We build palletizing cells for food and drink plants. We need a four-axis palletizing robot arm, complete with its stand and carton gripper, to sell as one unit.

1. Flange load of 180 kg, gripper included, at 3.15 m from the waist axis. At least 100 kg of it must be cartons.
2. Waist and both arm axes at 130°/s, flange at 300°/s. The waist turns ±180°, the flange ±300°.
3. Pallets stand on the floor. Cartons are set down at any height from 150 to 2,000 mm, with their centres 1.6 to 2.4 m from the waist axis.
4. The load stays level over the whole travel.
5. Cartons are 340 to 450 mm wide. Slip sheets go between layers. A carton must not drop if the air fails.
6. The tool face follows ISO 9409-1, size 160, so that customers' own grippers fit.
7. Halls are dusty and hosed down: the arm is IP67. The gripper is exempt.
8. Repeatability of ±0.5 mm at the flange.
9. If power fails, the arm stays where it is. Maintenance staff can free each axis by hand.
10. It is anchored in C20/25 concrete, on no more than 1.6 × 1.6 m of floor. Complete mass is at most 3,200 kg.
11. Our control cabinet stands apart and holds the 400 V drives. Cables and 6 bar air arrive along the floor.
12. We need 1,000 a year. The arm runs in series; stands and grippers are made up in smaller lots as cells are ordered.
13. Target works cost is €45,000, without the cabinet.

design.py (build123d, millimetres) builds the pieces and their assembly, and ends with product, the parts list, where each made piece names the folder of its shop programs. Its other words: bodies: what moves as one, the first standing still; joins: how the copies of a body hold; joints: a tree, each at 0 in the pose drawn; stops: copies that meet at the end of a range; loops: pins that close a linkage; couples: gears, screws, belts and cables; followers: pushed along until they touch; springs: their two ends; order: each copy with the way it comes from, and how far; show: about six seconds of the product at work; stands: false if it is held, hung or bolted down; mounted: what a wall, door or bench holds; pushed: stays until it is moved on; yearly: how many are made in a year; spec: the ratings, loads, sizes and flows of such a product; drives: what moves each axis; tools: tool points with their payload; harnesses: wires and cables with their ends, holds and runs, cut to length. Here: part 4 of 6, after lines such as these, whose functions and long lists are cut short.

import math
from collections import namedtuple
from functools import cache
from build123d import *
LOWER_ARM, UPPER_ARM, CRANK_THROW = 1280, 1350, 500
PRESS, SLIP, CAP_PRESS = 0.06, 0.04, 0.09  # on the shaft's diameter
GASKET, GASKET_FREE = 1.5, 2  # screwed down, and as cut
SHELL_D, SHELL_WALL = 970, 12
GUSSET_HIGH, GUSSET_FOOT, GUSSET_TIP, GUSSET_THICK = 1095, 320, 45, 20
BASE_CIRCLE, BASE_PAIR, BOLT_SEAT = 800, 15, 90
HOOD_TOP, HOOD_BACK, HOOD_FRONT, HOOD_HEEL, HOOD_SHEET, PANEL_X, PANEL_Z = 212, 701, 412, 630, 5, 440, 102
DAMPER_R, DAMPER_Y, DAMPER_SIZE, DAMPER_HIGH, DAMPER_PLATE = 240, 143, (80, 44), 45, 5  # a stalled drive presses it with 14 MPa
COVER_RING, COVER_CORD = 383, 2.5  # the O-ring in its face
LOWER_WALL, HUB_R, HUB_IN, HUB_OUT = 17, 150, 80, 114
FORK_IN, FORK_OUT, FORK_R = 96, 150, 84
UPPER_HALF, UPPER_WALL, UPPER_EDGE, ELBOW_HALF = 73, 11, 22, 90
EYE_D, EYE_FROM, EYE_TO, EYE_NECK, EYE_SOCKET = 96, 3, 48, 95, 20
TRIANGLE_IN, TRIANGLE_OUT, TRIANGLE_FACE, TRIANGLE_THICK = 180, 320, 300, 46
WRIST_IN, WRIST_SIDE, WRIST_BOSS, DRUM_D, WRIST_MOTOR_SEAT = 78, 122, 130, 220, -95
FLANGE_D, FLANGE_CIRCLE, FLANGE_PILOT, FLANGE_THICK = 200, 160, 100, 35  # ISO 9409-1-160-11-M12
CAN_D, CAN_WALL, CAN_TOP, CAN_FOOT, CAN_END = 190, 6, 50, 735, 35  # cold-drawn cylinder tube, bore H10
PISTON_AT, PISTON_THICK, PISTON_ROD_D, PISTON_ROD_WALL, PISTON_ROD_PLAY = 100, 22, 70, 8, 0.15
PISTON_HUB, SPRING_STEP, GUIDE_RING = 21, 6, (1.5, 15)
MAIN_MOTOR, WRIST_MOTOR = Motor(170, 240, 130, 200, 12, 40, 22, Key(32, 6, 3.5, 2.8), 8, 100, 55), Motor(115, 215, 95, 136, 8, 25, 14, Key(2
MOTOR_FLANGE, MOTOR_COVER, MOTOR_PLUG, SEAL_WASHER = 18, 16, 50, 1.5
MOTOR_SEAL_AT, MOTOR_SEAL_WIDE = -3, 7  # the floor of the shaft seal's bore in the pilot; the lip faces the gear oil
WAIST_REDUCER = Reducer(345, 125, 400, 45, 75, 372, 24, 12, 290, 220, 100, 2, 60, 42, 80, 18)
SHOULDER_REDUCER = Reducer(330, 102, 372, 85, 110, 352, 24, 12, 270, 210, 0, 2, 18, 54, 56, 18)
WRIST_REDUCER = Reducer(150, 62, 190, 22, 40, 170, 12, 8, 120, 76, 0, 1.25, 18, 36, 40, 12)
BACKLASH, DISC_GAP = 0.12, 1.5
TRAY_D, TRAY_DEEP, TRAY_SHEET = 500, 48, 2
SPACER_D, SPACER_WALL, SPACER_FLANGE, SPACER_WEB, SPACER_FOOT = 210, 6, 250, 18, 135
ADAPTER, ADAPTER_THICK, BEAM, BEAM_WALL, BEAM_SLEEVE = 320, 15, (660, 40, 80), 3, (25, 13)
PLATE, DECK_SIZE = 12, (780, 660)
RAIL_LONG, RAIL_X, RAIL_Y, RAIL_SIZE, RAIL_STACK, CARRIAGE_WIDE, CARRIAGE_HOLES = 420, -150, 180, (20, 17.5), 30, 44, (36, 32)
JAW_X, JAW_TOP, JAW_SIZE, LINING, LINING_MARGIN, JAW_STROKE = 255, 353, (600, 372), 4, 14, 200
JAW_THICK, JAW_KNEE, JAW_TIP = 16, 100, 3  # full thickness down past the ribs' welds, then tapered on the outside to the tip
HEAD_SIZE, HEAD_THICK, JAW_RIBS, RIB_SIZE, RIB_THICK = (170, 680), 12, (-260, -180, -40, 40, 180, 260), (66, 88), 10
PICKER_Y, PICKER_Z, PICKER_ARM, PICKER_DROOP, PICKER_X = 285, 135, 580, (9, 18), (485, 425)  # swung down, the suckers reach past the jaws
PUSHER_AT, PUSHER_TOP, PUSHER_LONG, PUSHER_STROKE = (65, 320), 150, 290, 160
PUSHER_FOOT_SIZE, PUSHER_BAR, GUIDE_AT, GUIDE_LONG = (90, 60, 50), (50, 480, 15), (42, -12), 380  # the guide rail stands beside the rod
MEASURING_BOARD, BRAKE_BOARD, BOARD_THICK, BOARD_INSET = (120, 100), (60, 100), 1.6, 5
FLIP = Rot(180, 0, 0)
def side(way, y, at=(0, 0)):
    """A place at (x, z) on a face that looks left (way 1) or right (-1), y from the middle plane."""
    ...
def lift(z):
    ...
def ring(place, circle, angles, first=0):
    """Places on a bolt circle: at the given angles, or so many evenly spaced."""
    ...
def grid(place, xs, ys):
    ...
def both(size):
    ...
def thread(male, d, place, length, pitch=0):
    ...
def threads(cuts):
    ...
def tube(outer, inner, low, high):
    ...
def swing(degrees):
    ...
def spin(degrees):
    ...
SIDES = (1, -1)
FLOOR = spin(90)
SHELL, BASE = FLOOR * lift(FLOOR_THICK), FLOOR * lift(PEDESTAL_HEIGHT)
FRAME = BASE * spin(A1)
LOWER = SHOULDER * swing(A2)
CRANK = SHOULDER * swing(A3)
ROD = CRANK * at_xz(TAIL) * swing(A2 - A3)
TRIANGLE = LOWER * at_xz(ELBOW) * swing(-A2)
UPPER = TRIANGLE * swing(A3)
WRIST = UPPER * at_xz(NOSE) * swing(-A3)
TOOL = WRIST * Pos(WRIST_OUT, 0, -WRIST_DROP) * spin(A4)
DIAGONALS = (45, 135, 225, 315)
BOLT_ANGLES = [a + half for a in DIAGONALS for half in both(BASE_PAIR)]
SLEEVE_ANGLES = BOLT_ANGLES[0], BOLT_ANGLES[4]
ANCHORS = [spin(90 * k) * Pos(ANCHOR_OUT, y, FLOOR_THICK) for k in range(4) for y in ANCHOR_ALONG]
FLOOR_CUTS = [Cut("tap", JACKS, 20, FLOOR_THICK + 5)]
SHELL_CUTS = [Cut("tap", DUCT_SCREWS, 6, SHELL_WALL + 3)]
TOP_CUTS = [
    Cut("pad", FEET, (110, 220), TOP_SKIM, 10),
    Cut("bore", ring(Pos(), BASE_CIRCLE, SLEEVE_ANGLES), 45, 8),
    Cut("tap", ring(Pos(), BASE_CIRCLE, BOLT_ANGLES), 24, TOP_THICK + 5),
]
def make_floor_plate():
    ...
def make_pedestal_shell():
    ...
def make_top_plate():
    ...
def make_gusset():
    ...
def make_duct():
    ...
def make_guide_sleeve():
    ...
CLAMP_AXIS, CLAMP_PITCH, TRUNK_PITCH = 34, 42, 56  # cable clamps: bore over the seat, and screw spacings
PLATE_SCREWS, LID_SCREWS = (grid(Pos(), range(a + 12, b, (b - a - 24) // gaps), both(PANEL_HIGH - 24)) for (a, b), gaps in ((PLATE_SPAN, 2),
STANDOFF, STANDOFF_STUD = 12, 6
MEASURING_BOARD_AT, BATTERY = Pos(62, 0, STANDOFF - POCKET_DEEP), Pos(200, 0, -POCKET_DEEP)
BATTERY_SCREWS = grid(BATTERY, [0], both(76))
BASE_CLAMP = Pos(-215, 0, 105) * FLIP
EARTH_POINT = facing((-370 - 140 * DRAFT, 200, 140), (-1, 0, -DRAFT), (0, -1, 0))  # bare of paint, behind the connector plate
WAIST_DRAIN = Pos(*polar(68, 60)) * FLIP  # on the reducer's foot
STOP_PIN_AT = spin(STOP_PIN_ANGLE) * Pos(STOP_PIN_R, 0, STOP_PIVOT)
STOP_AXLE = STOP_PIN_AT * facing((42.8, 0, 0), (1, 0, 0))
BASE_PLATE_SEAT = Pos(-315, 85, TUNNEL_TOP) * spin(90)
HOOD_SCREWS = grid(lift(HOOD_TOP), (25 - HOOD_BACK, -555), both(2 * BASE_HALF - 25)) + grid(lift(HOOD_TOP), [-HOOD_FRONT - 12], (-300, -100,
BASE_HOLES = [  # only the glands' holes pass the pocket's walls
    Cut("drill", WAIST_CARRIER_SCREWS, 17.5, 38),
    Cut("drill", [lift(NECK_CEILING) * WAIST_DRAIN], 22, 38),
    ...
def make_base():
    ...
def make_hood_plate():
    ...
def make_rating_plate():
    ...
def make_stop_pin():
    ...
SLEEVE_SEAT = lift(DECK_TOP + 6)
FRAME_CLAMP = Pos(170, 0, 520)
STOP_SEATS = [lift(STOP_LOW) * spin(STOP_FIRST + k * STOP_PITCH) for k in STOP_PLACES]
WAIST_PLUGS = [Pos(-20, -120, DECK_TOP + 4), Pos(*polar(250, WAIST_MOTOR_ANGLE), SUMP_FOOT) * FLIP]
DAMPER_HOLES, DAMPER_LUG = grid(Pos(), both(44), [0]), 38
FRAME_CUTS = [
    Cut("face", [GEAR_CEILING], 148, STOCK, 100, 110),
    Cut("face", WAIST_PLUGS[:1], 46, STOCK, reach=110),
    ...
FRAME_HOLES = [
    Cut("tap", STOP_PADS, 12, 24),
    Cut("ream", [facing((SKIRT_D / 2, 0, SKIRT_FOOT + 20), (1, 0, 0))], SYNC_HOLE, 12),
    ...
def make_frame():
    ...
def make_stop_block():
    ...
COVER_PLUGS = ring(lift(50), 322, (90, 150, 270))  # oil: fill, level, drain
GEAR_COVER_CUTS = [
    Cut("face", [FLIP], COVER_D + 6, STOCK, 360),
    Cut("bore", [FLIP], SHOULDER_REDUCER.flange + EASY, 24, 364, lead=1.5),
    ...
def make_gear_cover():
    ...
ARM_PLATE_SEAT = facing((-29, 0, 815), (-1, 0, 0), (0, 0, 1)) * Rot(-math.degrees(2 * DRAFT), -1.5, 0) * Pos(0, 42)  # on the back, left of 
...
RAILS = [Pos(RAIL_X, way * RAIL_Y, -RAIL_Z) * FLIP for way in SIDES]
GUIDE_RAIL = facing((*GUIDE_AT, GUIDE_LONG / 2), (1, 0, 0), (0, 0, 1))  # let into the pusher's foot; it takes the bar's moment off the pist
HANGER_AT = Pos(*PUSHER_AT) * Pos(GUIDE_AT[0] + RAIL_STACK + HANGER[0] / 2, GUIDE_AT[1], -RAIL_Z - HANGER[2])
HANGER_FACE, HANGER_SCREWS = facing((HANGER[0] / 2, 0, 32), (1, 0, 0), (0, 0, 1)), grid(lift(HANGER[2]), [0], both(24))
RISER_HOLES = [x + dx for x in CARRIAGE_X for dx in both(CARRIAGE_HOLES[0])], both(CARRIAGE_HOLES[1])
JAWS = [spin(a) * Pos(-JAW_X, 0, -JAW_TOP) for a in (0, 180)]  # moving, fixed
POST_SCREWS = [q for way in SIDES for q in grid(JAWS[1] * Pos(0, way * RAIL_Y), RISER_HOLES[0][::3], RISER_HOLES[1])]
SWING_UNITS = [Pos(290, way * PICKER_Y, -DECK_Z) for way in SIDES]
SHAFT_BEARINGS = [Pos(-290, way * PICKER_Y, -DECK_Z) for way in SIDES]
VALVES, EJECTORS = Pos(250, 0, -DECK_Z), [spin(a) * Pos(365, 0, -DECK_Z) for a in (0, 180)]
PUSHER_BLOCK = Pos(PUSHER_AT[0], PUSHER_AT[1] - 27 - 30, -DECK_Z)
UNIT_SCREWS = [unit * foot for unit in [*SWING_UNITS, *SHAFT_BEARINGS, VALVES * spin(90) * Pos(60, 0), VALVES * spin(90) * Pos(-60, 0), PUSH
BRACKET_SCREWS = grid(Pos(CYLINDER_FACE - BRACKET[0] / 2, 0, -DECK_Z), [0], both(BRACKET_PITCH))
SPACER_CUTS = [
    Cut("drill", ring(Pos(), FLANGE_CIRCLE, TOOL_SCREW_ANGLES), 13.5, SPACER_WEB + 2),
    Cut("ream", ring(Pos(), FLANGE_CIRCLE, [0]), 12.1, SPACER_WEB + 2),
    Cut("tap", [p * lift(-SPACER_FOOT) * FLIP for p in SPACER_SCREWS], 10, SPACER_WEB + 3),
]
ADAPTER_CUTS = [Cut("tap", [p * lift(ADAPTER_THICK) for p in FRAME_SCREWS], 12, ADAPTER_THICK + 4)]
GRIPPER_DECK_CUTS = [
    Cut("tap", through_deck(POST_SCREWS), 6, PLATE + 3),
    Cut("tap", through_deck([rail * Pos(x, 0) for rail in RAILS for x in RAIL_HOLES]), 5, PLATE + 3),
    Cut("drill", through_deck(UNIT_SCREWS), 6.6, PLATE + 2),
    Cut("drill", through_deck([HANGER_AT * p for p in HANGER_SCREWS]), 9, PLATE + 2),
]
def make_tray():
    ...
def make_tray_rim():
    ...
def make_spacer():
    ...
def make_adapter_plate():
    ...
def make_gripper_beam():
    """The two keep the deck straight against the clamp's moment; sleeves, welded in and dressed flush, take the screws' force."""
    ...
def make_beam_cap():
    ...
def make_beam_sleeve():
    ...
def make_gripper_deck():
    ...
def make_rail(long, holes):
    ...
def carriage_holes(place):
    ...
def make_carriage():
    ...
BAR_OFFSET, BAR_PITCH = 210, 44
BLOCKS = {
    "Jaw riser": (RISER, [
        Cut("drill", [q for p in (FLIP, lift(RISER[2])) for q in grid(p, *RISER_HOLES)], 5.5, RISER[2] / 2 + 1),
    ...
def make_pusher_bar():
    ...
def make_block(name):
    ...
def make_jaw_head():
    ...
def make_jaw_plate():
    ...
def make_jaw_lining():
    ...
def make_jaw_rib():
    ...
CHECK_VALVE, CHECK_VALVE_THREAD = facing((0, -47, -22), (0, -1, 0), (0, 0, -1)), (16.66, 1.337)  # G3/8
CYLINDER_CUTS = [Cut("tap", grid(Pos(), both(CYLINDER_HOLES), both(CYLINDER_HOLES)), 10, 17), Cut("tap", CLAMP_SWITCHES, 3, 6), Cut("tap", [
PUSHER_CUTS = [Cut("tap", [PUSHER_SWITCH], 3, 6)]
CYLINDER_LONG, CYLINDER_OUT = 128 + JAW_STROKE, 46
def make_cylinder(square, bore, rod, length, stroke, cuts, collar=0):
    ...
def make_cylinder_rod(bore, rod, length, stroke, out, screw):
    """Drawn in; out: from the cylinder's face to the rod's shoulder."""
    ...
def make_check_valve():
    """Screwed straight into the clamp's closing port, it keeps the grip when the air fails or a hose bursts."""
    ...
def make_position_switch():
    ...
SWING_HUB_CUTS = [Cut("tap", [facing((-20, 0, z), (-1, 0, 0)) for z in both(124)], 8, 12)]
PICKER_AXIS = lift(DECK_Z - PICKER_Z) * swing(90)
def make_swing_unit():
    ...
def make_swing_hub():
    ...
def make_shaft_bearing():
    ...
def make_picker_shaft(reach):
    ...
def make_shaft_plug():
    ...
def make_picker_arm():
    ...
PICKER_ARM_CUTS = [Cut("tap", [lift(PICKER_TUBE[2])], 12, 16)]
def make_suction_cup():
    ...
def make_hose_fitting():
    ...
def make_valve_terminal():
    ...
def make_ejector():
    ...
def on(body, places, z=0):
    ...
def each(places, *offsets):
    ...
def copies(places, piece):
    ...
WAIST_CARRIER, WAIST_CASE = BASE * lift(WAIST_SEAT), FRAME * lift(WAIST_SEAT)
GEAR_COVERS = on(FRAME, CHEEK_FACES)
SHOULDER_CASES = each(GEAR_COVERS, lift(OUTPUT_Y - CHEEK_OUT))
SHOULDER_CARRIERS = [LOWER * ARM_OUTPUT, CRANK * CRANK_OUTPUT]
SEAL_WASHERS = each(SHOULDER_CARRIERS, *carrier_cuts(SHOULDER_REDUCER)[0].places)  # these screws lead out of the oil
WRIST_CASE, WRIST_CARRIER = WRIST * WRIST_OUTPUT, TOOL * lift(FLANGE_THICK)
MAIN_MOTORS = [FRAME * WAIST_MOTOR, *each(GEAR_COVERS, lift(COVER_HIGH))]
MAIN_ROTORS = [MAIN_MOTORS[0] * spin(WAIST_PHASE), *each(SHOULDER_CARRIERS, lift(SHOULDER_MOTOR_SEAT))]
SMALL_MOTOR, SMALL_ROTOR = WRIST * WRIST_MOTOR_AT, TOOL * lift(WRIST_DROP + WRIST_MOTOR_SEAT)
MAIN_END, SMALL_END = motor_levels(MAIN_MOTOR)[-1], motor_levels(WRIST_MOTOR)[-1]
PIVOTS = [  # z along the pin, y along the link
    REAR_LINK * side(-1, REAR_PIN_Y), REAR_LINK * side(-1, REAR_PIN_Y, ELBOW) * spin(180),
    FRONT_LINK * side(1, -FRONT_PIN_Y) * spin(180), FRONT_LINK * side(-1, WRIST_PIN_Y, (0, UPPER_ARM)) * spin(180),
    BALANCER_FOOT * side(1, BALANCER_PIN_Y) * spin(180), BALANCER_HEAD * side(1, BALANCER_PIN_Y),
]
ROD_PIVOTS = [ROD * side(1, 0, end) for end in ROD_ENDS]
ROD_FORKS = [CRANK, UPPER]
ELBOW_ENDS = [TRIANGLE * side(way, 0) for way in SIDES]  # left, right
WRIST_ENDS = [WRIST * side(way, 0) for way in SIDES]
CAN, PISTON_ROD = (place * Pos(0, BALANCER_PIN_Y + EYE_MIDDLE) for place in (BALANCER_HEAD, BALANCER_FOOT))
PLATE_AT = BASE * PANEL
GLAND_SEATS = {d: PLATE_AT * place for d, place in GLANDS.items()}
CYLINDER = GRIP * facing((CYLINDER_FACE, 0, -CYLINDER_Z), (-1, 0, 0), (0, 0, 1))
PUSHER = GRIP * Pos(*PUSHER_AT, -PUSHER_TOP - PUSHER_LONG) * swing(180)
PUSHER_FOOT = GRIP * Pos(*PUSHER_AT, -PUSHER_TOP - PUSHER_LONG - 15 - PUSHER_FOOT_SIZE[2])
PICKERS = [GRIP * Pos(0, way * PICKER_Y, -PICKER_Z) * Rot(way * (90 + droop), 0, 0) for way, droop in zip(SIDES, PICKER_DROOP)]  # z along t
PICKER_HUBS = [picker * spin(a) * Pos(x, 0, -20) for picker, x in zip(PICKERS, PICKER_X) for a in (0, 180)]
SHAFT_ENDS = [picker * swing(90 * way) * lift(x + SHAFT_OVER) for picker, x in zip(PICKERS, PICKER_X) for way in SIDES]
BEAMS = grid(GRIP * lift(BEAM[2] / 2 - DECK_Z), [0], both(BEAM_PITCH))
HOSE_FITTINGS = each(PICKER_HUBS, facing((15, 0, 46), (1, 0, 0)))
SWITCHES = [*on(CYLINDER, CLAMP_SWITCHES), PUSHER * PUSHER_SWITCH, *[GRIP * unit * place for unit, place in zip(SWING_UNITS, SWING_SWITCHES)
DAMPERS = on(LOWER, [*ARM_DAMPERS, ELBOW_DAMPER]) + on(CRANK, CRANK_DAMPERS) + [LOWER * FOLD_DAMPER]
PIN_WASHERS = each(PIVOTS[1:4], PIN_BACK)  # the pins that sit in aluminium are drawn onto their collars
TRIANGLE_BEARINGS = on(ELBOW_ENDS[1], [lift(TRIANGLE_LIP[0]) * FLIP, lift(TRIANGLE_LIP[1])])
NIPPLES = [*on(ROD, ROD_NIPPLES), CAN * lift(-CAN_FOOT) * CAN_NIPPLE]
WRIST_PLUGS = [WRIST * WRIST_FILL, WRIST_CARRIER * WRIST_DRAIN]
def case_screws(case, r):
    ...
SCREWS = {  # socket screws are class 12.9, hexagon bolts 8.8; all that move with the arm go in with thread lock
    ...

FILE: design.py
    "Motor cover screw": ("ISO4762 M4x20", each(MAIN_MOTORS, *motor_cover_screws(MAIN_MOTOR, MAIN_MOTOR.length - 5)) + on(SMALL_MOTOR, motor_cover_screws(WRIST_MOTOR, WRIST_MOTOR.length - 5))),
    "Wrist case screw": ("ISO4762 M8x35", case_screws(WRIST_CASE, WRIST_REDUCER)),
    "Flange screw": ("ISO4762 M10x30", on(TOOL, TOOL_FLANGE_CUTS[3].places)),
    "Shaft lock screw": ("ISO4026 M10x20", each(ROD_FORKS, ROD_LOCK * lift(-24.5))),
    "Plate screw": ("ISO4762 M6x16", on(PLATE_AT, PLATE_SCREWS, PLATE_FACE)),
    "Lid screw": ("ISO4762 M6x20", on(PLATE_AT, LID_SCREWS, LID_FACE)),
    "Earth screw": ("ISO4762 M6x10", on(BASE, [EARTH_POINT], 1)),
    "Inlet screw": ("ISO4762 M4x8", on(PLATE_AT, INLET_SCREWS, 4) + on(PLATE_AT, BATTERY_SCREWS, 3)),
    "Board screw": ("ISO4762 M3x6", on(PLATE_AT, STANDOFFS, STANDOFF + BOARD_THICK)),
    "Trunk clamp screw": ("ISO4762 M8x70", each([BASE * BASE_CLAMP, FRAME * FRAME_CLAMP], *grid(lift(clamp_high(TRUNK_BUNDLE)), [0], both(TRUNK_PITCH)))),
    "Arm clamp screw": ("ISO4762 M6x55", on(LOWER, LOWER_CLAMP_SCREWS) + on(UPPER, UPPER_CLAMP_SCREWS)),
    "Wrist clamp screw": ("ISO4762 M6x60", grid(WRIST * WRIST_CLAMP * lift(clamp_high(ARM_BUNDLE)), [0], both(CLAMP_PITCH))),
    "Hood screw": ("ISO7380 M6x12", on(BASE, HOOD_SCREWS, HOOD_SHEET)),
    "Stop pin screw": ("ISO4762 M16x90", [BASE * STOP_AXLE]),  # the pin's axle, across both cheeks of its pocket, with thread lock
    "Damper screw": ("ISO4762 M8x20", each(each(DAMPERS, *DAMPER_HOLES), lift(DAMPER_PLATE))),
    "Pinion bolt": (f"ISO4762 M{MAIN_MOTOR.bolt}x{MAIN_MOTOR.bolt_long}", each(MAIN_ROTORS, draw_bolt_seat(MAIN_MOTOR))),
    "Wrist pinion bolt": (f"ISO4762 M{WRIST_MOTOR.bolt}x{WRIST_MOTOR.bolt_long}", [SMALL_ROTOR * draw_bolt_seat(WRIST_MOTOR)]),
    "Pin screw": ("ISO10642 M10x30", each(PIN_WASHERS, lift(PIN_WASHER[1]))),
    "Grease plug": ("ISO4026 M6x6", each(PIVOTS, *END_TAPS["Pivot cap"][0].places)),
    "Jack plug": ("ISO4026 M12x16", on(CAN * lift(-CAN_TOP), JACK_HOLES)),
    "Tool screw": ("ISO4762 M12x35", ring(TOOL * lift(-SPACER_WEB) * FLIP, FLANGE_CIRCLE, TOOL_SCREW_ANGLES)),
    "Spacer screw": ("ISO4762 M10x35", each(on(TOOL, SPACER_SCREWS, -SPACER_FOOT - ADAPTER_THICK), FLIP)),
    "Gripper frame screw": ("ISO4762 M12x110", each(on(GRIP, FRAME_SCREWS, -RAIL_Z), FLIP)),
    "Rail screw": ("ISO4762 M5x20", each(on(GRIP, RAILS), *grid(lift(RAIL_WEB), RAIL_HOLES, [0]))),
    "Guide rail screw": ("ISO4762 M5x20", grid(PUSHER_FOOT * GUIDE_RAIL * lift(RAIL_WEB), GUIDE_HOLES[:2], [0])),
    "Guide carriage screw": ("ISO4762 M5x30", carriage_holes(GRIP * HANGER_AT * HANGER_FACE)),
    "Hanger screw": ("ISO4762 M8x30", on(GRIP * HANGER_AT, HANGER_SCREWS, PLATE)),
    "Switch screw": ("ISO4762 M3x12", each(SWITCHES, lift(7))),
    "Riser screw": ("ISO4762 M5x90", [q for way in SIDES for q in grid(GRIP * JAWS[0] * Pos(0, way * RAIL_Y) * FLIP, *RISER_HOLES)]),
    "Post screw": ("ISO4762 M6x120", each(on(GRIP, POST_SCREWS), FLIP)),
    "Lug screw": ("ISO4762 M10x30", grid(GRIP * Pos(LUG_X, 0, -JAW_TOP) * FLIP, [0], both(44))),
    "Bracket screw": ("ISO4762 M10x35", on(GRIP, BRACKET_SCREWS)),
    "Cylinder screw": ("ISO4762 M10x40", on(CYLINDER, CYLINDER_CUTS[0].places, BRACKET[0])),
    "Unit screw": ("ISO4762 M6x25", on(GRIP, UNIT_SCREWS, PLATE)),
    "Pusher screw": ("ISO4762 M6x20", on(GRIP * PUSHER_BLOCK, BLOCKS["Pusher block"][1][1].places, 8)),
    "Bar screw": ("ISO4762 M6x30", on(PUSHER_FOOT, BLOCKS["Pusher foot"][1][1].places, PUSHER_BAR[2])),
    "Hub set screw": ("ISO4026 M8x10", each(PICKER_HUBS, FLIP)),
    "Shaft set screw": ("ISO4026 M8x10", each(each(on(GRIP, SWING_UNITS), PICKER_AXIS), *SWING_HUB_CUTS[0].places)),
}


def screws(name):
    standard, places = SCREWS[name]
    return copies(places, make_screw(standard))


def reducer_stack(r):
    """Offsets of a reducer's two main bearings, and of its two discs."""
    _, low, first, second, high = reducer_levels(r)
    return (lift(low), lift(high)), (lift(first), lift(second + DISC_GAP / 2))


def make_output_seal(r):
    """Its lip is drawn as it stands free, under the size of the shaft."""
    outside = main_bearing(r)[1]
    with BuildPart() as seal:
        add(make_seal(r.output + 1, outside, round(0.07 * r.length)))
        add(tube(outside, round(0.99 * r.output, 1), 0, 2))
    return seal.part


def motor_bearings(m):
    return lift(motor_levels(m)[0]), lift(motor_levels(m)[3])


if __name__ == "__main__":
    assembly = Compound(children=[
        FLOOR * make_floor_plate(),  # Floor plate-1
        SHELL * make_pedestal_shell(),  # Pedestal shell-1
        BASE * make_top_plate(),  # Top plate-1
        *copies([SHELL * spin(a) * Pos(SHELL_D / 2, GUSSET_THICK / 2) * Rot(90, 0, 0) for a in DIAGONALS], make_gusset()),  # Gusset
        *copies(ANCHORS, make_anchor()),  # Anchor
        SHELL * make_duct(),  # Duct-1
        *copies(ring(BASE * lift(-1), BASE_CIRCLE, SLEEVE_ANGLES), make_guide_sleeve()),  # Guide sleeve
        BASE * make_base(),  # Base-1
        *copies(ring(BASE * lift(BOLT_SEAT), BASE_CIRCLE, BOLT_ANGLES), make_ring(25, 44, 4)),  # Base washer
        BASE * STOP_PIN_AT * make_stop_pin(),  # Stop pin-1
        BASE * lift(HOOD_TOP) * make_hood_plate(),  # Hood plate-1
        *copies([BASE * BASE_PLATE_SEAT, LOWER * ARM_PLATE_SEAT], make_rating_plate()),  # Rating plate
        FRAME * make_frame(),  # Frame-1
        *copies(on(FRAME, STOP_SEATS), make_stop_block()),  # Stop block
        FRAME * SLEEVE_SEAT * make_cable_sleeve(),  # Cable sleeve-1
        *copies(on(FRAME * SLEEVE_SEAT, CABLE_SLEEVE_CUTS[0].places), make_ring(6.4, 12, 1.6)),  # Sleeve washer
        FRAME * SLEEVE_SEAT * lift(-16) * make_seal(100, 120, 12),  # Centre seal-1
        WAIST_CARRIER * make_centre_gear(),  # Centre gear-1
        WAIST_CASE * make_reducer_case(WAIST_REDUCER),  # Waist reducer case-1
        WAIST_CARRIER * make_reducer_carrier(WAIST_REDUCER),  # Waist reducer carrier-1
        *copies(each([WAIST_CASE], *reducer_stack(WAIST_REDUCER)[0]), make_outer_ring(*main_bearing(WAIST_REDUCER))),  # Waist main bearing outer ring
        *copies(each([WAIST_CARRIER], *reducer_stack(WAIST_REDUCER)[0]), make_inner_ring(*main_bearing(WAIST_REDUCER))),  # Waist main bearing inner ring
        *copies(each([WAIST_CARRIER], *reducer_stack(WAIST_REDUCER)[1]), make_cycloid_disc(WAIST_REDUCER)),  # Waist cycloid disc
        *copies(each([WAIST_CARRIER], *planet_places(WAIST_REDUCER)), make_eccentric_shaft(WAIST_REDUCER)),  # Waist eccentric shaft
        WAIST_CASE * lift(reducer_levels(WAIST_REDUCER)[0]) * make_output_seal(WAIST_REDUCER),  # Waist output seal-1
        WAIST_CASE * lift(o_ring_level(WAIST_REDUCER)) * make_o_ring(WAIST_REDUCER.body, 3),  # Waist reducer O-ring-1
        *copies(SHOULDER_CASES, make_reducer_case(SHOULDER_REDUCER)),  # Shoulder reducer case
        *copies(SHOULDER_CARRIERS, make_reducer_carrier(SHOULDER_REDUCER)),  # Shoulder reducer carrier
        *copies(each(SHOULDER_CASES, *reducer_stack(SHOULDER_REDUCER)[0]), make_outer_ring(*main_bearing(SHOULDER_REDUCER))),  # Shoulder main bearing outer ring
        *copies(each(SHOULDER_CARRIERS, *reducer_stack(SHOULDER_REDUCER)[0]), make_inner_ring(*main_bearing(SHOULDER_REDUCER))),  # Shoulder main bearing inner ring
        *copies(each(SHOULDER_CARRIERS, *reducer_stack(SHOULDER_REDUCER)[1]), make_cycloid_disc(SHOULDER_REDUCER)),  # Shoulder cycloid disc
        *copies(each(SHOULDER_CARRIERS, *planet_places(SHOULDER_REDUCER)), make_eccentric_shaft(SHOULDER_REDUCER)),  # Shoulder eccentric shaft
        *copies(each(SHOULDER_CASES, lift(reducer_levels(SHOULDER_REDUCER)[0])), make_output_seal(SHOULDER_REDUCER)),  # Shoulder output seal
        *copies(each(SHOULDER_CASES, lift(o_ring_level(SHOULDER_REDUCER))), make_o_ring(SHOULDER_REDUCER.body, 3)),  # Shoulder reducer O-ring
        WRIST_CASE * make_reducer_case(WRIST_REDUCER),  # Wrist reducer case-1
        WRIST_CARRIER * make_reducer_carrier(WRIST_REDUCER),  # Wrist reducer carrier-1
        *copies(each([WRIST_CASE], *reducer_stack(WRIST_REDUCER)[0]), make_outer_ring(*main_bearing(WRIST_REDUCER))),  # Wrist main bearing outer ring
        *copies(each([WRIST_CARRIER], *reducer_stack(WRIST_REDUCER)[0]), make_inner_ring(*main_bearing(WRIST_REDUCER))),  # Wrist main bearing inner ring
        *copies(each([WRIST_CARRIER], *reducer_stack(WRIST_REDUCER)[1]), make_cycloid_disc(WRIST_REDUCER)),  # Wrist cycloid disc
        *copies(each([WRIST_CARRIER], *planet_places(WRIST_REDUCER)), make_eccentric_shaft(WRIST_REDUCER)),  # Wrist eccentric shaft
        WRIST_CASE * lift(reducer_levels(WRIST_REDUCER)[0]) * make_output_seal(WRIST_REDUCER),  # Wrist output seal-1

        WRIST_CASE * lift(o_ring_level(WRIST_REDUCER)) * make_o_ring(WRIST_REDUCER.body, 3),  # Wrist reducer O-ring-1
        *copies(SEAL_WASHERS, make_ring(16.7, 24, SEAL_WASHER)),  # Seal washer
        *copies(each(GEAR_COVERS, lift(0.4 * COVER_CORD)), make_o_ring(COVER_RING + 0.8 * COVER_CORD, COVER_CORD)),  # Gear cover O-ring
        *copies(GEAR_COVERS, make_gear_cover()),  # Gear cover
        *copies(on(FRAME, WAIST_PLUGS) + each(GEAR_COVERS, *COVER_PLUGS[:2]), make_oil_plug(20)),  # Oil plug
        *copies(each(GEAR_COVERS, COVER_PLUGS[2]), make_drain_coupling()),  # Drain coupling
        *copies(MAIN_MOTORS, make_motor_housing(MAIN_MOTOR)),  # Motor housing
        *copies(MAIN_MOTORS, make_motor_stator(MAIN_MOTOR)),  # Motor stator
        *copies(MAIN_MOTORS, make_motor_brake(MAIN_MOTOR)),  # Motor brake
        *copies(MAIN_MOTORS, make_resolver(MAIN_MOTOR)),  # Motor resolver
        *copies(MAIN_ROTORS, make_motor_rotor(MAIN_MOTOR)),  # Motor rotor
        *copies(each(MAIN_MOTORS, *motor_bearings(MAIN_MOTOR)), make_motor_bearing(MAIN_MOTOR)),  # Motor bearing
        *copies(each(MAIN_MOTORS, lift(MOTOR_SEAL_AT) * FLIP), make_motor_seal(MAIN_MOTOR)),  # Motor shaft seal
        *copies(each(MAIN_MOTORS, lift(-4.5)), make_o_ring(MAIN_MOTOR.pilot, 3)),  # Motor O-ring
        *copies(each(MAIN_MOTORS, lift(MAIN_END)), make_motor_gasket(MAIN_MOTOR)),  # Motor gasket
        *copies(each(MAIN_MOTORS, lift(MAIN_END + GASKET)), make_motor_cover(MAIN_MOTOR)),  # Motor cover
        SMALL_MOTOR * make_motor_housing(WRIST_MOTOR),  # Wrist motor housing-1
        SMALL_MOTOR * make_motor_stator(WRIST_MOTOR),  # Wrist motor stator-1
        SMALL_MOTOR * make_motor_brake(WRIST_MOTOR),  # Wrist motor brake-1
        SMALL_MOTOR * make_resolver(WRIST_MOTOR),  # Wrist motor resolver-1
        SMALL_ROTOR * make_motor_rotor(WRIST_MOTOR),  # Wrist motor rotor-1
        *copies(each([SMALL_MOTOR], *motor_bearings(WRIST_MOTOR)), make_motor_bearing(WRIST_MOTOR)),  # Wrist motor bearing
        SMALL_MOTOR * lift(MOTOR_SEAL_AT) * FLIP * make_motor_seal(WRIST_MOTOR),  # Wrist motor shaft seal-1
        SMALL_MOTOR * lift(-4.5) * make_o_ring(WRIST_MOTOR.pilot, 3),  # Wrist motor O-ring-1
        SMALL_MOTOR * lift(SMALL_END) * make_motor_gasket(WRIST_MOTOR),  # Wrist motor gasket-1
        SMALL_MOTOR * lift(SMALL_END + GASKET) * make_motor_cover(WRIST_MOTOR),  # Wrist motor cover-1
        MAIN_ROTORS[0] * make_pinion(*PINIONS["waist"]),  # Waist pinion-1
        *copies(MAIN_ROTORS[1:], make_pinion(*PINIONS["shoulder"])),  # Shoulder pinion
        SMALL_ROTOR * make_pinion(*PINIONS["wrist"]),  # Wrist pinion-1
        *copies(each(MAIN_ROTORS, *keyway(MAIN_MOTOR).places), make_key(MAIN_MOTOR.key)),  # Motor key
        SMALL_ROTOR * keyway(WRIST_MOTOR).places[0] * make_key(WRIST_MOTOR.key),  # Wrist motor key-1
        *copies(each(MAIN_MOTORS[1:], motor_socket(MAIN_MOTOR)), make_motor_plug(False)),  # Motor plug
        *copies([MAIN_MOTORS[0] * motor_socket(MAIN_MOTOR), SMALL_MOTOR * motor_socket(WRIST_MOTOR)], make_motor_plug(True)),  # Angled motor plug
        LOWER * make_lower_arm(),  # Lower arm-1
        CRANK * make_crank(),  # Crank-1
        CRANK * side(1, -CRANK_IN) * make_turned("Crank journal"),  # Crank journal-1
        LOWER * side(1, -HUB_OUT) * make_outer_ring(*CRANK_BEARING),  # Crank bearing outer ring-1
        LOWER * side(1, -HUB_OUT) * make_inner_ring(*CRANK_BEARING),  # Crank bearing inner ring-1
        *copies(DAMPERS, make_damper()),  # Damper
        ROD * make_parallel_rod(),  # Parallel rod-1
        *copies(each(ROD_PIVOTS, lift(-ROD_BEARING[2] / 2)), make_outer_ring(*ROD_BEARING)),  # Rod bearing outer ring
        *copies(each(ROD_PIVOTS, lift(-ROD_BEARING[2] / 2)), make_inner_ring(*ROD_BEARING)),  # Rod bearing inner ring
        *copies(each(ROD_PIVOTS, lift(ROD_BEARING[2] / 2)), make_circlip_ring()),  # Rod circlip
        *copies(NIPPLES, make_grease_nipple_nipple()),  # Grease nipple
        *copies(each(ROD_PIVOTS, lift(-29)), make_seal(60, 80, 8)),  # Thrust washer seal
        *copies(each(ROD_PIVOTS, lift(29) * FLIP), make_seal(70, 90, 10)),  # Cover washer seal
        *copies(each(ROD_PIVOTS, FLIP), make_turned("Thrust washer")),  # Thrust washer
        *copies(ROD_PIVOTS, make_turned("Cover washer")),  # Cover washer
        *copies(each(ROD_FORKS, ROD_FORK_FACES[1]), make_turned("Rod shaft")),  # Rod shaft
        UPPER * make_upper_arm(),  # Upper arm-1
        *copies(each(ELBOW_ENDS, lift(ELBOW_BEARING_Y)), make_taper_cup(*ELBOW_BEARING)),  # Elbow bearing outer ring
        *copies(each(ELBOW_ENDS, lift(ELBOW_BEARING_Y)), make_taper_cone(*ELBOW_BEARING)),  # Elbow bearing inner ring
        *copies(each(ELBOW_ENDS, lift(ELBOW_HALF - 1) * FLIP), make_seal(72, 100, 10)),  # Elbow seal
        ELBOW_ENDS[0] * make_turned("Left journal"),  # Left journal-1
        ELBOW_ENDS[1] * make_turned("Right journal"),  # Right journal-1
        *copies(each(ELBOW_ENDS, lift(FORK_OUT)), make_lock_nut(70, 92, 12)),  # Ring nut
        *copies(ELBOW_ENDS, make_turned("Nut cover")),  # Nut cover
        ELBOW_ENDS[1] * lift(314) * make_screw("ROD M20x400"),  # Tie rod-1
        ELBOW_ENDS[1] * lift(TIE_NUT_Y) * make_ring(21, 37, 3),  # Tie rod washer-1
        ELBOW_ENDS[1] * lift(TIE_NUT_Y + 3) * make_nut(20),  # Tie rod nut-1
        TRIANGLE * make_triangle(),  # Triangle-1
        *copies(TRIANGLE_BEARINGS, make_taper_cup(*TRIANGLE_BEARING)),  # Triangle bearing outer ring
        *copies(TRIANGLE_BEARINGS, make_taper_cone(*TRIANGLE_BEARING)),  # Triangle bearing inner ring
        ELBOW_ENDS[1] * lift(TRIANGLE_IN + 1) * make_seal(JOURNAL_D, 90, 10),  # Triangle seal-1
        ELBOW_ENDS[1] * lift(TRIANGLE_NUT_Y) * make_lock_nut(55, 75, 11),  # Triangle lock nut-1
        ELBOW_ENDS[1] * make_turned("Elbow cap"),  # Elbow cap-1
        WRIST * make_wrist_housing(),  # Wrist housing-1
        WRIST_ENDS[1] * make_turned("Wrist shaft"),  # Wrist shaft-1
        *copies(each(WRIST_ENDS, lift(WRIST_BEARING_Y)), make_taper_cup(*WRIST_BEARING)),  # Wrist bearing outer ring
        *copies(each(WRIST_ENDS, lift(WRIST_BEARING_Y)), make_taper_cone(*WRIST_BEARING)),  # Wrist bearing inner ring
        *copies(on(WRIST, WRIST_FACES), make_turned("Wrist cap")),  # Wrist cap
        *copies(WRIST_PLUGS, make_oil_plug(12)),  # Wrist oil plug
        TOOL * make_tool_flange(),  # Tool flange-1
        *copies(PIVOTS[:5], make_turned("Pivot pin")),  # Pivot pin
        *copies(PIN_WASHERS, make_turned("Pin washer")),  # Pin washer
        *copies(PIVOTS[:5], make_link_eye()),  # Link eye
        PIVOTS[5] * make_balancer_eye(),  # Balancer eye-1
        *copies(each(PIVOTS, lift(14)), make_outer_ring(*PIVOT_BEARING)),  # Pivot bearing outer ring
        *copies(each(PIVOTS, lift(14)), make_inner_ring(*PIVOT_BEARING)),  # Pivot bearing inner ring
        *copies(each(PIVOTS, lift(4)) + each(WRIST_ENDS, lift(WRIST_IN + 2)), make_seal(45, 62, 8)),  # Pivot seal
        *copies(each(PIVOTS, lift(37)) + each(WRIST_ENDS, lift(WRIST_NUT_Y)), make_lock_nut(35, 52, 8)),  # Pivot lock nut
        *copies(PIVOTS, make_turned("Pivot cap")),  # Pivot cap
        PIVOTS[0] * EYE_MOUTH * lift(-EYE_SOCKET) * make_link_tube(LOWER_ARM),  # Rear link tube-1
        PIVOTS[2] * EYE_MOUTH * lift(-EYE_SOCKET) * make_link_tube(UPPER_ARM),  # Front link tube-1
        CAN * lift(-CAN_FOOT) * make_balancer_can(),  # Balancer can-1
        CAN * lift(-CAN_TOP) * make_turned("Balancer head"),  # Balancer head-1
        CAN * lift(-CAN_FOOT) * make_turned("Balancer foot"),  # Balancer foot-1
        CAN * lift(-CAN_FOOT) * make_ring(PISTON_ROD_D, 80 + PRESS, CAN_END),  # Guide bush-1
        *copies(on(CAN * lift(-CAN_FOOT), CAN_PINS, -30.2), make_spring_pin(10, 30)),  # Can pin
        PISTON_ROD * lift(EYE_NECK) * make_turned("Piston rod foot"),  # Piston rod foot-1
        PISTON_ROD * lift(EYE_NECK + 10) * make_piston_rod(),  # Piston rod-1
        PISTON_ROD * lift(PISTON_UNDER) * make_turned("Piston rod head"),  # Piston rod head-1
        PISTON_ROD * lift(PISTON_UNDER) * make_turned("Piston"),  # Piston-1
        PISTON_ROD * lift(PISTON_UNDER + PISTON_THICK) * make_nut(24),  # Piston nut-1
        CAN * lift(SPRING_SEATS["outer"][0] - CAN_FOOT) * make_spring("outer"),  # Outer spring-1
        CAN * lift(SPRING_SEATS["inner"][0] - CAN_FOOT) * make_spring("inner"),  # Inner spring-1
        CAN * lift(FOOT_TOP - CAN_FOOT) * make_turned("Spring guide"),  # Spring guide-1
        PISTON_ROD * lift(PISTON_UNDER + RING_AT + 0.1) * make_ring(RING_SEAT, CAN_BORE - 0.2, GUIDE_RING[1]),  # Piston guide ring-1
        PLATE_AT * make_panel_gasket("Plate gasket"),  # Plate gasket-1
        PLATE_AT * make_panel_gasket("Lid gasket"),  # Lid gasket-1
        PLATE_AT * make_service_lid(),  # Service lid-1
        GLAND_SEATS[32] * make_gland(32, 17),  # Resolver gland-1
        GLAND_SEATS[20] * make_gland(20, 8),  # Brake gland-1
        PLATE_AT * DRAIN_OUTLET * make_bulkhead(24),  # Drain outlet-1
        PLATE_AT * make_connector_plate(),  # Connector plate-1
        *copies(on(PLATE_AT, INLETS), make_inlet()),  # Inlet
        *copies(on(PLATE_AT, INLETS, 28), make_hood()),  # Floor cable plug
        PLATE_AT * DATA_SOCKET * make_bulkhead(60),  # Data socket-1
        PLATE_AT * AIR_INLET * make_bulkhead(36, 8),  # Air inlet-1
        *copies(on(PLATE_AT, BUTTONS), make_button()),  # Brake release button
        *copies(on(PLATE_AT, BUTTONS), make_plunger()),  # Brake release plunger
        *copies(on(PLATE_AT, STANDOFFS), make_standoff()),  # Standoff
        PLATE_AT * MEASURING_BOARD_AT * make_board(MEASURING_BOARD),  # Measurement board-1
        PLATE_AT * BRAKE_BOARD_AT * make_board(BRAKE_BOARD),  # Brake board-1
        PLATE_AT * BATTERY * make_battery(),  # Backup battery-1
        *copies([BASE * BASE_CLAMP, FRAME * FRAME_CLAMP], make_cable_clamp(TRUNK_BUNDLE, TRUNK_PITCH, 9)),  # Trunk clamp
        *copies(on(LOWER, LOWER_CLAMP_SEATS) + on(UPPER, UPPER_CLAMP_SEATS), make_cable_clamp(ARM_BUNDLE, CLAMP_PITCH, 6, 6.6)),  # Arm clamp
        WRIST * WRIST_CLAMP * make_cable_clamp(ARM_BUNDLE, CLAMP_PITCH, 6.6),  # Wrist clamp-1
        TOOL * Pos(FLANGE_CIRCLE / 2, 0, -15) * make_ring(0, 12, 28),  # Tool dowel-1
        TOOL * lift(-TRAY_DEEP - TRAY_SHEET) * make_tray(),  # Tray-1
        TOOL * lift(-TRAY_DEEP) * make_tray_rim(),  # Tray rim-1
        TOOL * make_spacer(),  # Gripper spacer-1
        GRIP * lift(-SPACER_FOOT - ADAPTER_THICK) * make_adapter_plate(),  # Adapter plate-1
        *copies(BEAMS, make_gripper_beam()),  # Gripper beam
        *copies(each(BEAMS, *[swing(90 * way) * lift(BEAM[0] / 2) for way in SIDES]), make_beam_cap()),  # Beam cap
        *copies(on(GRIP, FRAME_SCREWS, -DECK_Z), make_beam_sleeve()),  # Beam sleeve
        GRIP * lift(-RAIL_Z) * make_gripper_deck(),  # Gripper deck-1
        *copies(on(GRIP, RAILS), make_rail(RAIL_LONG, RAIL_HOLES)),  # Rail
        *copies(each(on(GRIP, RAILS), *[Pos(x - JAW_X - RAIL_X, 0) for x in CARRIAGE_X]), make_carriage()),  # Carriage
        *copies(grid(GRIP * JAWS[0] * lift(HEAD_THICK), [0], both(2 * RAIL_Y)), make_block("Jaw riser")),  # Jaw riser
        *copies(grid(GRIP * JAWS[1] * lift(HEAD_THICK), [0], both(2 * RAIL_Y)), make_block("Jaw post")),  # Jaw post
        *copies(on(GRIP, JAWS), make_jaw_head()),  # Jaw head
        *copies(each(on(GRIP, JAWS), Plane.YZ.offset(-JAW_THICK).location), make_jaw_plate()),  # Jaw plate
        *copies(each(on(GRIP, JAWS), Plane.YZ.location), make_jaw_lining()),  # Jaw lining
        *copies(each(on(GRIP, JAWS), *[Pos(-JAW_THICK, y + RIB_THICK / 2) * Rot(90, 0, 0) for y in JAW_RIBS]), make_jaw_rib()),  # Jaw rib
        GRIP * Pos(LUG_X, 0, -HEAD_Z) * make_block("Jaw lug"),  # Jaw lug-1
        GRIP * Pos(LUG_X, 0, -HEAD_Z) * ROD_NUT_SEAT * make_nut(20),  # Clamp rod nut-1
        GRIP * Pos(CYLINDER_FACE - BRACKET[0] / 2, 0, -RAIL_Z - BRACKET[2]) * make_block("Cylinder bracket"),  # Cylinder bracket-1
        CYLINDER * make_cylinder(94, 80, 25, CYLINDER_LONG, JAW_STROKE, CYLINDER_CUTS, 45),  # Clamp cylinder-1
        CYLINDER * lift(JAW_STROKE) * make_cylinder_rod(80, 25, CYLINDER_LONG, JAW_STROKE, CYLINDER_OUT, 20),  # Clamp cylinder rod-1
        CYLINDER * CHECK_VALVE * make_check_valve(),  # Check valve-1
        *copies(SWITCHES, make_position_switch()),  # Position switch
        GRIP * PUSHER_BLOCK * make_block("Pusher block"),  # Pusher block-1
        PUSHER * make_cylinder(54, 40, 16, PUSHER_LONG, PUSHER_STROKE, PUSHER_CUTS),  # Pusher cylinder-1
        PUSHER * make_cylinder_rod(40, 16, PUSHER_LONG, PUSHER_STROKE, 7, 12),  # Pusher cylinder rod-1
        PUSHER_FOOT * lift(PUSHER_FOOT_SIZE[2]) * make_jam_nut(),  # Pusher nut-1
        PUSHER_FOOT * make_block("Pusher foot"),  # Pusher foot-1
        PUSHER_FOOT * Pos(0, -BAR_OFFSET, -PUSHER_BAR[2]) * make_pusher_bar(),  # Pusher bar-1
        PUSHER_FOOT * GUIDE_RAIL * make_rail(GUIDE_LONG, GUIDE_HOLES),  # Guide rail-1
        GRIP * HANGER_AT * HANGER_FACE * lift(-HANGER[0] - RAIL_STACK) * make_carriage(),  # Guide carriage-1
        GRIP * HANGER_AT * make_block("Guide hanger"),  # Guide hanger-1
        *copies(on(GRIP, SWING_UNITS), make_swing_unit()),  # Swing unit
        *copies(each(on(GRIP, SWING_UNITS), PICKER_AXIS), make_swing_hub()),  # Swing unit hub
        *copies(on(GRIP, SHAFT_BEARINGS), make_shaft_bearing()),  # Shaft bearing
        PICKERS[0] * swing(90) * make_picker_shaft(PICKER_X[0]),  # Long picker shaft-1
        PICKERS[1] * swing(90) * make_picker_shaft(PICKER_X[1]),  # Short picker shaft-1
        *copies(SHAFT_ENDS, make_shaft_plug()),  # Shaft plug
        *copies(PICKER_HUBS, make_block("Picker hub")),  # Picker hub
        *copies(each(PICKER_HUBS, lift(56)), make_picker_arm()),  # Picker arm
        *copies(each(PICKER_HUBS, lift(PICKER_ARM)), make_suction_cup()),  # Sheet sucker
        *copies([*HOSE_FITTINGS, WAIST_CARRIER * WAIST_DRAIN], make_hose_fitting()),  # Hose fitting
        GRIP * VALVES * make_valve_terminal(),  # Valve terminal-1
        *copies(on(GRIP, EJECTORS), make_ejector()),  # Ejector
        *screws("Levelling screw"),  # Levelling screw
        *screws("Duct screw"),  # Duct screw
        *screws("Base bolt"),  # Base bolt
        *screws("Waist carrier screw"),  # Waist carrier screw
        *screws("Waist case screw"),  # Waist case screw
        *screws("Sleeve screw"),  # Sleeve screw
        *screws("Stop block screw"),  # Stop block screw
        *screws("Shoulder case screw"),  # Shoulder case screw
        *screws("Shoulder carrier screw"),  # Shoulder carrier screw
        *screws("Gear cover screw"),  # Gear cover screw
        *screws("Motor screw"),  # Motor screw
        *screws("Wrist motor screw"),  # Wrist motor screw
        *screws("Motor cover screw"),  # Motor cover screw
        *screws("Wrist case screw"),  # Wrist case screw
        *screws("Flange screw"),  # Flange screw
        *screws("Shaft lock screw"),  # Shaft lock screw
        *screws("Plate screw"),  # Plate screw
        *screws("Lid screw"),  # Lid screw
        *screws("Earth screw"),  # Earth screw
        *screws("Inlet screw"),  # Inlet screw
        *screws("Board screw"),  # Board screw
        *screws("Trunk clamp screw"),  # Trunk clamp screw
        *screws("Arm clamp screw"),  # Arm clamp screw
        *screws("Wrist clamp screw"),  # Wrist clamp screw
        *screws("Hood screw"),  # Hood screw
        *screws("Stop pin screw"),  # Stop pin screw
        *screws("Damper screw"),  # Damper screw
        *screws("Pinion bolt"),  # Pinion bolt
        *screws("Wrist pinion bolt"),  # Wrist pinion bolt
        *screws("Pin screw"),  # Pin screw
        *screws("Grease plug"),  # Grease plug
        *screws("Jack plug"),  # Jack plug
        *screws("Tool screw"),  # Tool screw
        *screws("Spacer screw"),  # Spacer screw
        *screws("Gripper frame screw"),  # Gripper frame screw
        *screws("Rail screw"),  # Rail screw
        *screws("Guide rail screw"),  # Guide rail screw
        *screws("Guide carriage screw"),  # Guide carriage screw
        *screws("Hanger screw"),  # Hanger screw
        *screws("Switch screw"),  # Switch screw
        *screws("Riser screw"),  # Riser screw
        *screws("Post screw"),  # Post screw
        *screws("Lug screw"),  # Lug screw
        *screws("Bracket screw"),  # Bracket screw
        *screws("Cylinder screw"),  # Cylinder screw
        *screws("Unit screw"),  # Unit screw
        *screws("Pusher screw"),  # Pusher screw
        *screws("Bar screw"),  # Bar screw
        *screws("Hub set screw"),  # Hub set screw
        *screws("Shaft set screw"),  # Shaft set screw
    ])


# ================================================================ the product: pieces


def n(name, *numbers):
    return [f"{name}-{k}" for k in numbers or (1,)]


def first(name, count, skip=0):
    return n(name, *range(skip + 1, skip + count + 1))


def one(*names):
    return [f"{name}-1" for name in names]


def all_of(*names):
    return [copy for name in names for copy in first(name, len(SCREWS[name][1]))]


def rings_of(bearing, k=1):
    return [f"{bearing} bearing outer ring-{k}", f"{bearing} bearing inner ring-{k}"]


WHITE, BLACK = "#eeede6 paint", "blackened steel"
IRON, CAST_ALU, S235, S355, C45, ALLOY = "ductile iron", "aluminium A356", "mild steel S235", "structural steel S355", "steel C45", "alloy steel 42CrMo4"
ALU, ALU_SHEET, STAINLESS, ACETAL, NBR, GEAR_STEEL = "aluminium 6061-T6", "aluminium 5052-H32", "stainless steel 304", "acetal (POM)", "rubber NBR", "case-hardening steel 16MnCr5"

MADE = [
    (S235, WHITE, ["Floor plate", "Pedestal shell", "Top plate", "Gusset", "Hood plate"]),
    ("galvanised steel DX51D", "zinc steel", ["Duct"]),
    (IRON, WHITE, ["Base", "Frame", "Gear cover", "Lower arm", "Crank", "Parallel rod", "Upper arm"]),
    (CAST_ALU, WHITE, ["Triangle", "Wrist housing"]),
    ("cast steel", WHITE, ["Link eye", "Balancer eye"]),
    (S355, WHITE, ["Rear link tube", "Front link tube", "Balancer can", "Balancer head", "Balancer foot", "Piston rod foot", "Piston rod head"]),
    (S355, "chrome", ["Piston rod"]),
    (S355, BLACK, ["Stop block", "Piston"]),
    (C45, BLACK, ["Guide sleeve", "Tool flange", "Thrust washer", "Cover washer", "Crank journal"]),
    (ALLOY, "steel", ["Pivot pin", "Right journal", "Wrist shaft"]),
    (ALLOY, WHITE, ["Left journal", "Rod shaft", "Stop pin", "Pin washer"]),
    (GEAR_STEEL, "ground steel", ["Waist pinion", "Shoulder pinion", "Wrist pinion"]),
    (ALU, WHITE, ["Motor cover", "Wrist motor cover", "Pivot cap", "Elbow cap", "Wrist cap", "Nut cover", "Service lid"]),
    (ACETAL, "#eeede6 plastic", ["Cable sleeve", "Spring guide"]),
    (NBR, "black rubber", ["Motor gasket", "Wrist motor gasket", *PANEL_GASKETS, "Jaw lining"]),
    ("spring steel", BLACK, ["Outer spring", "Inner spring"]),
    (S235, "zinc steel", ["Connector plate"]),
    ("FR4", "green plastic", ["Measurement board", "Brake board"]),
    (ALU_SHEET, "aluminium", ["Tray", "Tray rim", "Jaw head", "Jaw plate", "Jaw rib", "Rating plate"]),
    (ALU, "aluminium", ["Gripper spacer", "Adapter plate", "Gripper beam", "Beam sleeve", "Gripper deck", "Picker arm", *BLOCKS]),
    (STAINLESS, "stainless steel", ["Long picker shaft", "Short picker shaft"]),
]
TAPPED = {
    "Floor plate": FLOOR_CUTS, "Pedestal shell": SHELL_CUTS, "Top plate": TOP_CUTS, "Base": BASE_HOLES, "Frame": FRAME_CUTS + FRAME_HOLES, "Gear cover": GEAR_COVER_CUTS,
    "Lower arm": LOWER_ARM_HOLES, "Crank": CRANK_HOLES, "Upper arm": UPPER_ARM_HOLES, "Wrist housing": WRIST_CUTS + WRIST_HOLES, "Tool flange": TOOL_FLANGE_CUTS,
    "Connector plate": PLATE_CUTS, "Service lid": LID_CUTS, "Gripper spacer": SPACER_CUTS, "Adapter plate": ADAPTER_CUTS, "Gripper deck": GRIPPER_DECK_CUTS, "Picker arm": PICKER_ARM_CUTS,
    "Parallel rod": ROD_HOLES, "Balancer can": CAN_CUTS, **CROSS_HOLES, **END_TAPS, **{name: cuts for name, (_, cuts) in BLOCKS.items()},
}
PIECES = {
    name: {"folder": name.lower().replace(" ", "_"), "material": material, "finish": finish,
           "threads": threads(TAPPED.get(name, [])) + [{"male": True, "d": d, "pitch": pitch, "from": [0, 0, a], "to": [0, 0, b]} for d, pitch, a, b in MALE_THREADS.get(name, [])]}
    for material, finish, names in MADE for name in names
}


def bought(name, grams, finish="steel", material="steel", cuts=(), more=()):
    return {"bought": name, "material": material, "finish": finish, "grams": grams, "threads": threads(cuts) + list(more)}


def stud(d, length, pitch=0):
    return [thread(True, d, Pos(), length, pitch)]


def lock_nut(name, grams, d, pitch, thick):
    return bought(f"lock nut {name}, M{d} x {pitch}, with locking insert", grams, more=[thread(False, d, lift(thick), thick, pitch)])


def rubber(name, grams, **more):
    return bought(name, grams, "black rubber", NBR, **more)


def bearing(prefix, name, grams):
    return {f"{prefix} bearing {ring} ring": bought(name, round(grams * share), "ground steel", "bearing steel 100Cr6") for ring, share in (("outer", 0.42), ("inner", 0.58))}


def reducer(prefix, r, name, kg):
    return {
        f"{prefix} reducer case": bought(name, 295 * kg, WHITE if r is WRIST_REDUCER else "dark grey paint"),
        f"{prefix} reducer carrier": bought(name, 385 * kg, cuts=carrier_cuts(r)),
        **bearing(f"{prefix} main", name, 30 * kg),
        f"{prefix} cycloid disc": bought(name, 86 * kg, "ground steel"),
        f"{prefix} eccentric shaft": bought(name, 25 * kg, "ground steel"),
        f"{prefix} output seal": rubber(name, 3 * kg),
        f"{prefix} reducer O-ring": rubber(f"O-ring {r.body - 6} x 3, NBR", 8),
    }


def motor(prefix, m, name, housing, stator, rotor, bearings, brake):
    return {
        f"{prefix} housing": bought(name, housing, WHITE, "aluminium", motor_cuts(m)),
        f"{prefix} stator": bought(name, stator, "copper"),
        f"{prefix} rotor": bought(name, rotor, cuts=rotor_cuts(m)),
        f"{prefix} bearing": bought(name, bearings, "ground steel"),
        f"{prefix} brake": bought(name, brake, BLACK),
        f"{prefix} resolver": bought(name, 250, "brass"),
        f"{prefix} shaft seal": bought(name, round(0.3 * m.seal), "black rubber", "rubber FKM"),
        f"{prefix} O-ring": rubber(f"O-ring {m.pilot - 6} x 3, NBR", 3),
        f"{prefix} key": bought(f"parallel key DIN6885 A {m.key.wide} x {m.key.wide} x {m.key.long}, steel C45", round(0.0075 * m.key.long * m.key.wide**2), material=C45),
    }


# Peak torque and tilting moment hold for every cycle; in an emergency stop such reducers bear twice as much.
WAIST_GEARBOX = f"hollow cycloidal reducer with centre gear, ratio {ratio(WAIST_REDUCER):.0f}, 3100 N m, 7800 N m peak, tilting moment 20 kN m"
MOTOR_PLUG_KIND = "M32, keyed: 3 x 40 A 630 V, brake, and resolver in a screened insert; metal shell with screen clamps, IP67"
SCREW_FINISHES = dict.fromkeys(("Gear cover screw", "Motor screw", "Wrist motor screw", "Motor cover screw", "Pin screw", "Grease plug"), WHITE) | dict.fromkeys(("Base bolt", "Stop block screw", "Hood screw"), "zinc steel")
PIECES |= {
    **reducer("Waist", WAIST_REDUCER, WAIST_GEARBOX, 84),
    "Centre gear": bought(WAIST_GEARBOX, 9500, "ground steel"),
    **reducer("Shoulder", SHOULDER_REDUCER, f"cycloidal reducer, ratio {ratio(SHOULDER_REDUCER):.0f}, 4900 N m, 12250 N m peak, tilting moment 11 kN m", 66),
    **reducer("Wrist", WRIST_REDUCER, f"cycloidal reducer, ratio {ratio(WRIST_REDUCER):.0f}, 600 N m, 1500 N m peak, tilting moment 2 kN m", 9),
    **motor("Motor", MAIN_MOTOR, "AC servo motor 6 kW 400 V, 26 N m, 75 N m peak, 3700 rpm, with oil seal, resolver, thermistor and 24 V brake 60 N m", 6400, 7000, 6000, 400, 2700),
    **motor("Wrist motor", WRIST_MOTOR, "AC servo motor 1.8 kW 400 V, 7 N m, 20 N m peak, 4100 rpm, with oil seal, resolver, thermistor and 24 V brake 9 N m", 3300, 1500, 2080, 150, 970),
    **bearing("Crank", "ball bearing 6020-2RS C3, 100 x 150 x 24", 1250),
    **bearing("Rod", "spherical roller bearing 22210 C3, 50 x 90 x 23", 630),
    **bearing("Elbow", "taper roller bearing 30211, 55 x 100 x 22.75", 700),
    **bearing("Triangle", "taper roller bearing 32011, 55 x 90 x 23", 560),
    **bearing("Wrist", "taper roller bearing 30207, 35 x 72 x 18.25", 330),
    **bearing("Pivot", "spherical roller bearing 22207 C3, 35 x 72 x 23", 440),
    "Centre seal": rubber("rotary shaft seal 100 x 120 x 12, type A, nbr", 70),
    "Thrust washer seal": rubber("rotary shaft seal 60 x 80 x 8, type A, nbr", 30),
    "Triangle seal": rubber("rotary shaft seal 65 x 90 x 10, type A, nbr", 48),
    "Cover washer seal": rubber("rotary shaft seal 70 x 90 x 10, type A, nbr", 42),
    "Elbow seal": rubber("rotary shaft seal 72 x 100 x 10, type A, nbr", 60),
    "Pivot seal": rubber("rotary shaft seal 45 x 62 x 8, type A, nbr", 20),
    "Gear cover O-ring": rubber(f"O-ring {COVER_RING - 3} x {COVER_CORD}, NBR", 7),
    "Seal washer": bought("bonded seal M16, 16.7 x 24 x 1.5, high-tensile ring with nitrile lip", 2, "zinc steel"),
    "Damper": bought("polyurethane stop buffer 80 x 44 x 45, 92 Shore A, bonded to a steel plate", 290, "light grey plastic", "TPU"),
    "Rod circlip": bought("bore circlip DIN 472 90 x 3, groove 93.5 x 3.15", 36, BLACK, "spring steel"),
    "Grease nipple": bought("grease nipple M6, DIN 71412 A, straight", 3.1, "zinc steel", "zinc steel", more=stud(6, 5.5)),
    "Piston guide ring": {**bought("split piston guide ring 178 x 175 x 15, bronze-filled PTFE", 37, "brown plastic", "PTFE"), "flexible": True},
    "Ring nut": lock_nut("KM14", 230, 70, 2, 12),
    "Triangle lock nut": lock_nut("KM11", 160, 55, 2, 11),
    "Pivot lock nut": lock_nut("KM7", 70, 35, 1.5, 8),
    "Oil plug": bought("screw plug M20 x 1.5 with sealing ring", 42, WHITE, more=stud(20, 12, 1.5)),
    "Wrist oil plug": bought("screw plug M12 x 1.5 with sealing ring", 16, WHITE, more=stud(12, 12, 1.5)),
    "Drain coupling": bought("oil drain coupling M20 x 1.5 with cap", 190, BLACK, more=stud(20, 12, 1.5)),
    "Anchor": {**bought("bonded anchor M20 with nut and washer", 230, "zinc steel"), "hosted": True},
    "Guide bush": bought("plain bush 70 x 80 x 35", 310, "bronze", "sintered bronze"),
    "Base washer": {"bought": "ISO7089 M24", "finish": BLACK},
    "Sleeve washer": {"bought": "ISO7089 M6"},
    "Tie rod": {"bought": "ROD M20x400"},
    "Tie rod washer": {"bought": "ISO7089 M20"},
    "Tie rod nut": {"bought": "ISO10511 M20"},
    "Piston nut": {"bought": "ISO7040 M24"},
    "Can pin": bought("slotted spring pin ISO 8752 10 x 30, heavy duty", 11, WHITE, "spring steel"),
    "Clamp rod nut": {"bought": "ISO10511 M20x1.5"},
    "Pusher nut": {"bought": "ISO4035 M12x1.25"},
    "Tool dowel": {"bought": "ISO2338 12x28"},
    "Motor plug": bought(f"hybrid motor plug {MOTOR_PLUG_KIND}", 240, "black paint", "zinc", more=stud(32, 10, 1.5)),
    "Angled motor plug": bought(f"angled hybrid motor plug {MOTOR_PLUG_KIND}", 340, "black paint", "zinc", more=stud(32, 10, 1.5)),
    "Inlet": bought("heavy-duty bulkhead socket 16 B, modular, 690 V, power contacts 40 A, IP67, with lever, screen clamps and sealed back", 290, "grey paint", "aluminium"),
    "Floor cable plug": bought("heavy-duty hood plug 16 B, modular, 690 V, power contacts 40 A, IP67, with EMC gland", 410, "black paint", "aluminium"),
    "Data socket": bought("bulkhead socket M20 with plug, 8 poles, IP67", 90, "nickel", "brass", more=stud(20, 18, 1)),
    "Air inlet": bought("bulkhead push-in fitting M20 for 10 mm hose", 60, "nickel", "brass", more=stud(20, 18, 1)),
    "Drain outlet": bought("bulkhead push-in fitting M20 for 8 mm hose, with screw cap", 55, "nickel", "brass", more=stud(20, 18, 1)),
    "Resolver gland": bought("split EMC cable gland M32 x 1.5, insert for 4 x 7 mm, IP68", 80, "nickel", "brass", more=stud(32, 12, 1.5)),
    "Brake gland": bought("split cable gland M20 x 1.5, insert for 7 x 2.4 mm, IP68", 11, "black plastic", "PA6", more=stud(20, 12, 1.5)),
    "Brake release button": bought("sealed push-button actuator M12 with return spring, IP67", 4, "black plastic", "PA6", more=stud(12, 5, 0.75)),
    "Brake release plunger": bought("sealed push-button actuator M12 with return spring, IP67", 1, "black rubber", "silicone rubber"),
    "Standoff": bought("hexagon standoff M3 x 12, male and female", 2, "brass", "brass", more=stud(3, STANDOFF_STUD) + [thread(False, 3, lift(STANDOFF), STANDOFF - 4)]),
    "Backup battery": bought("primary battery pack 7.2 V with fuse and lead, for the turn counters", 60, "blue plastic", "ABS"),
    "Trunk clamp": bought(f"split cable clamp {TRUNK_BUNDLE} with rubber insert", 90, "black plastic", "PP"),
    "Arm clamp": bought(f"split cable clamp {ARM_BUNDLE} with rubber insert and steel thread inserts", 75, "black plastic", "PP",
                        more=[thread(False, 6, p, clamp_high(ARM_BUNDLE) - CLAMP_AXIS) for p in grid(lift(CLAMP_AXIS) * FLIP, [0], both(CLAMP_PITCH))]),
    "Wrist clamp": bought(f"split cable clamp {ARM_BUNDLE} with rubber insert", 60, "#7fa36b plastic", "PP"),
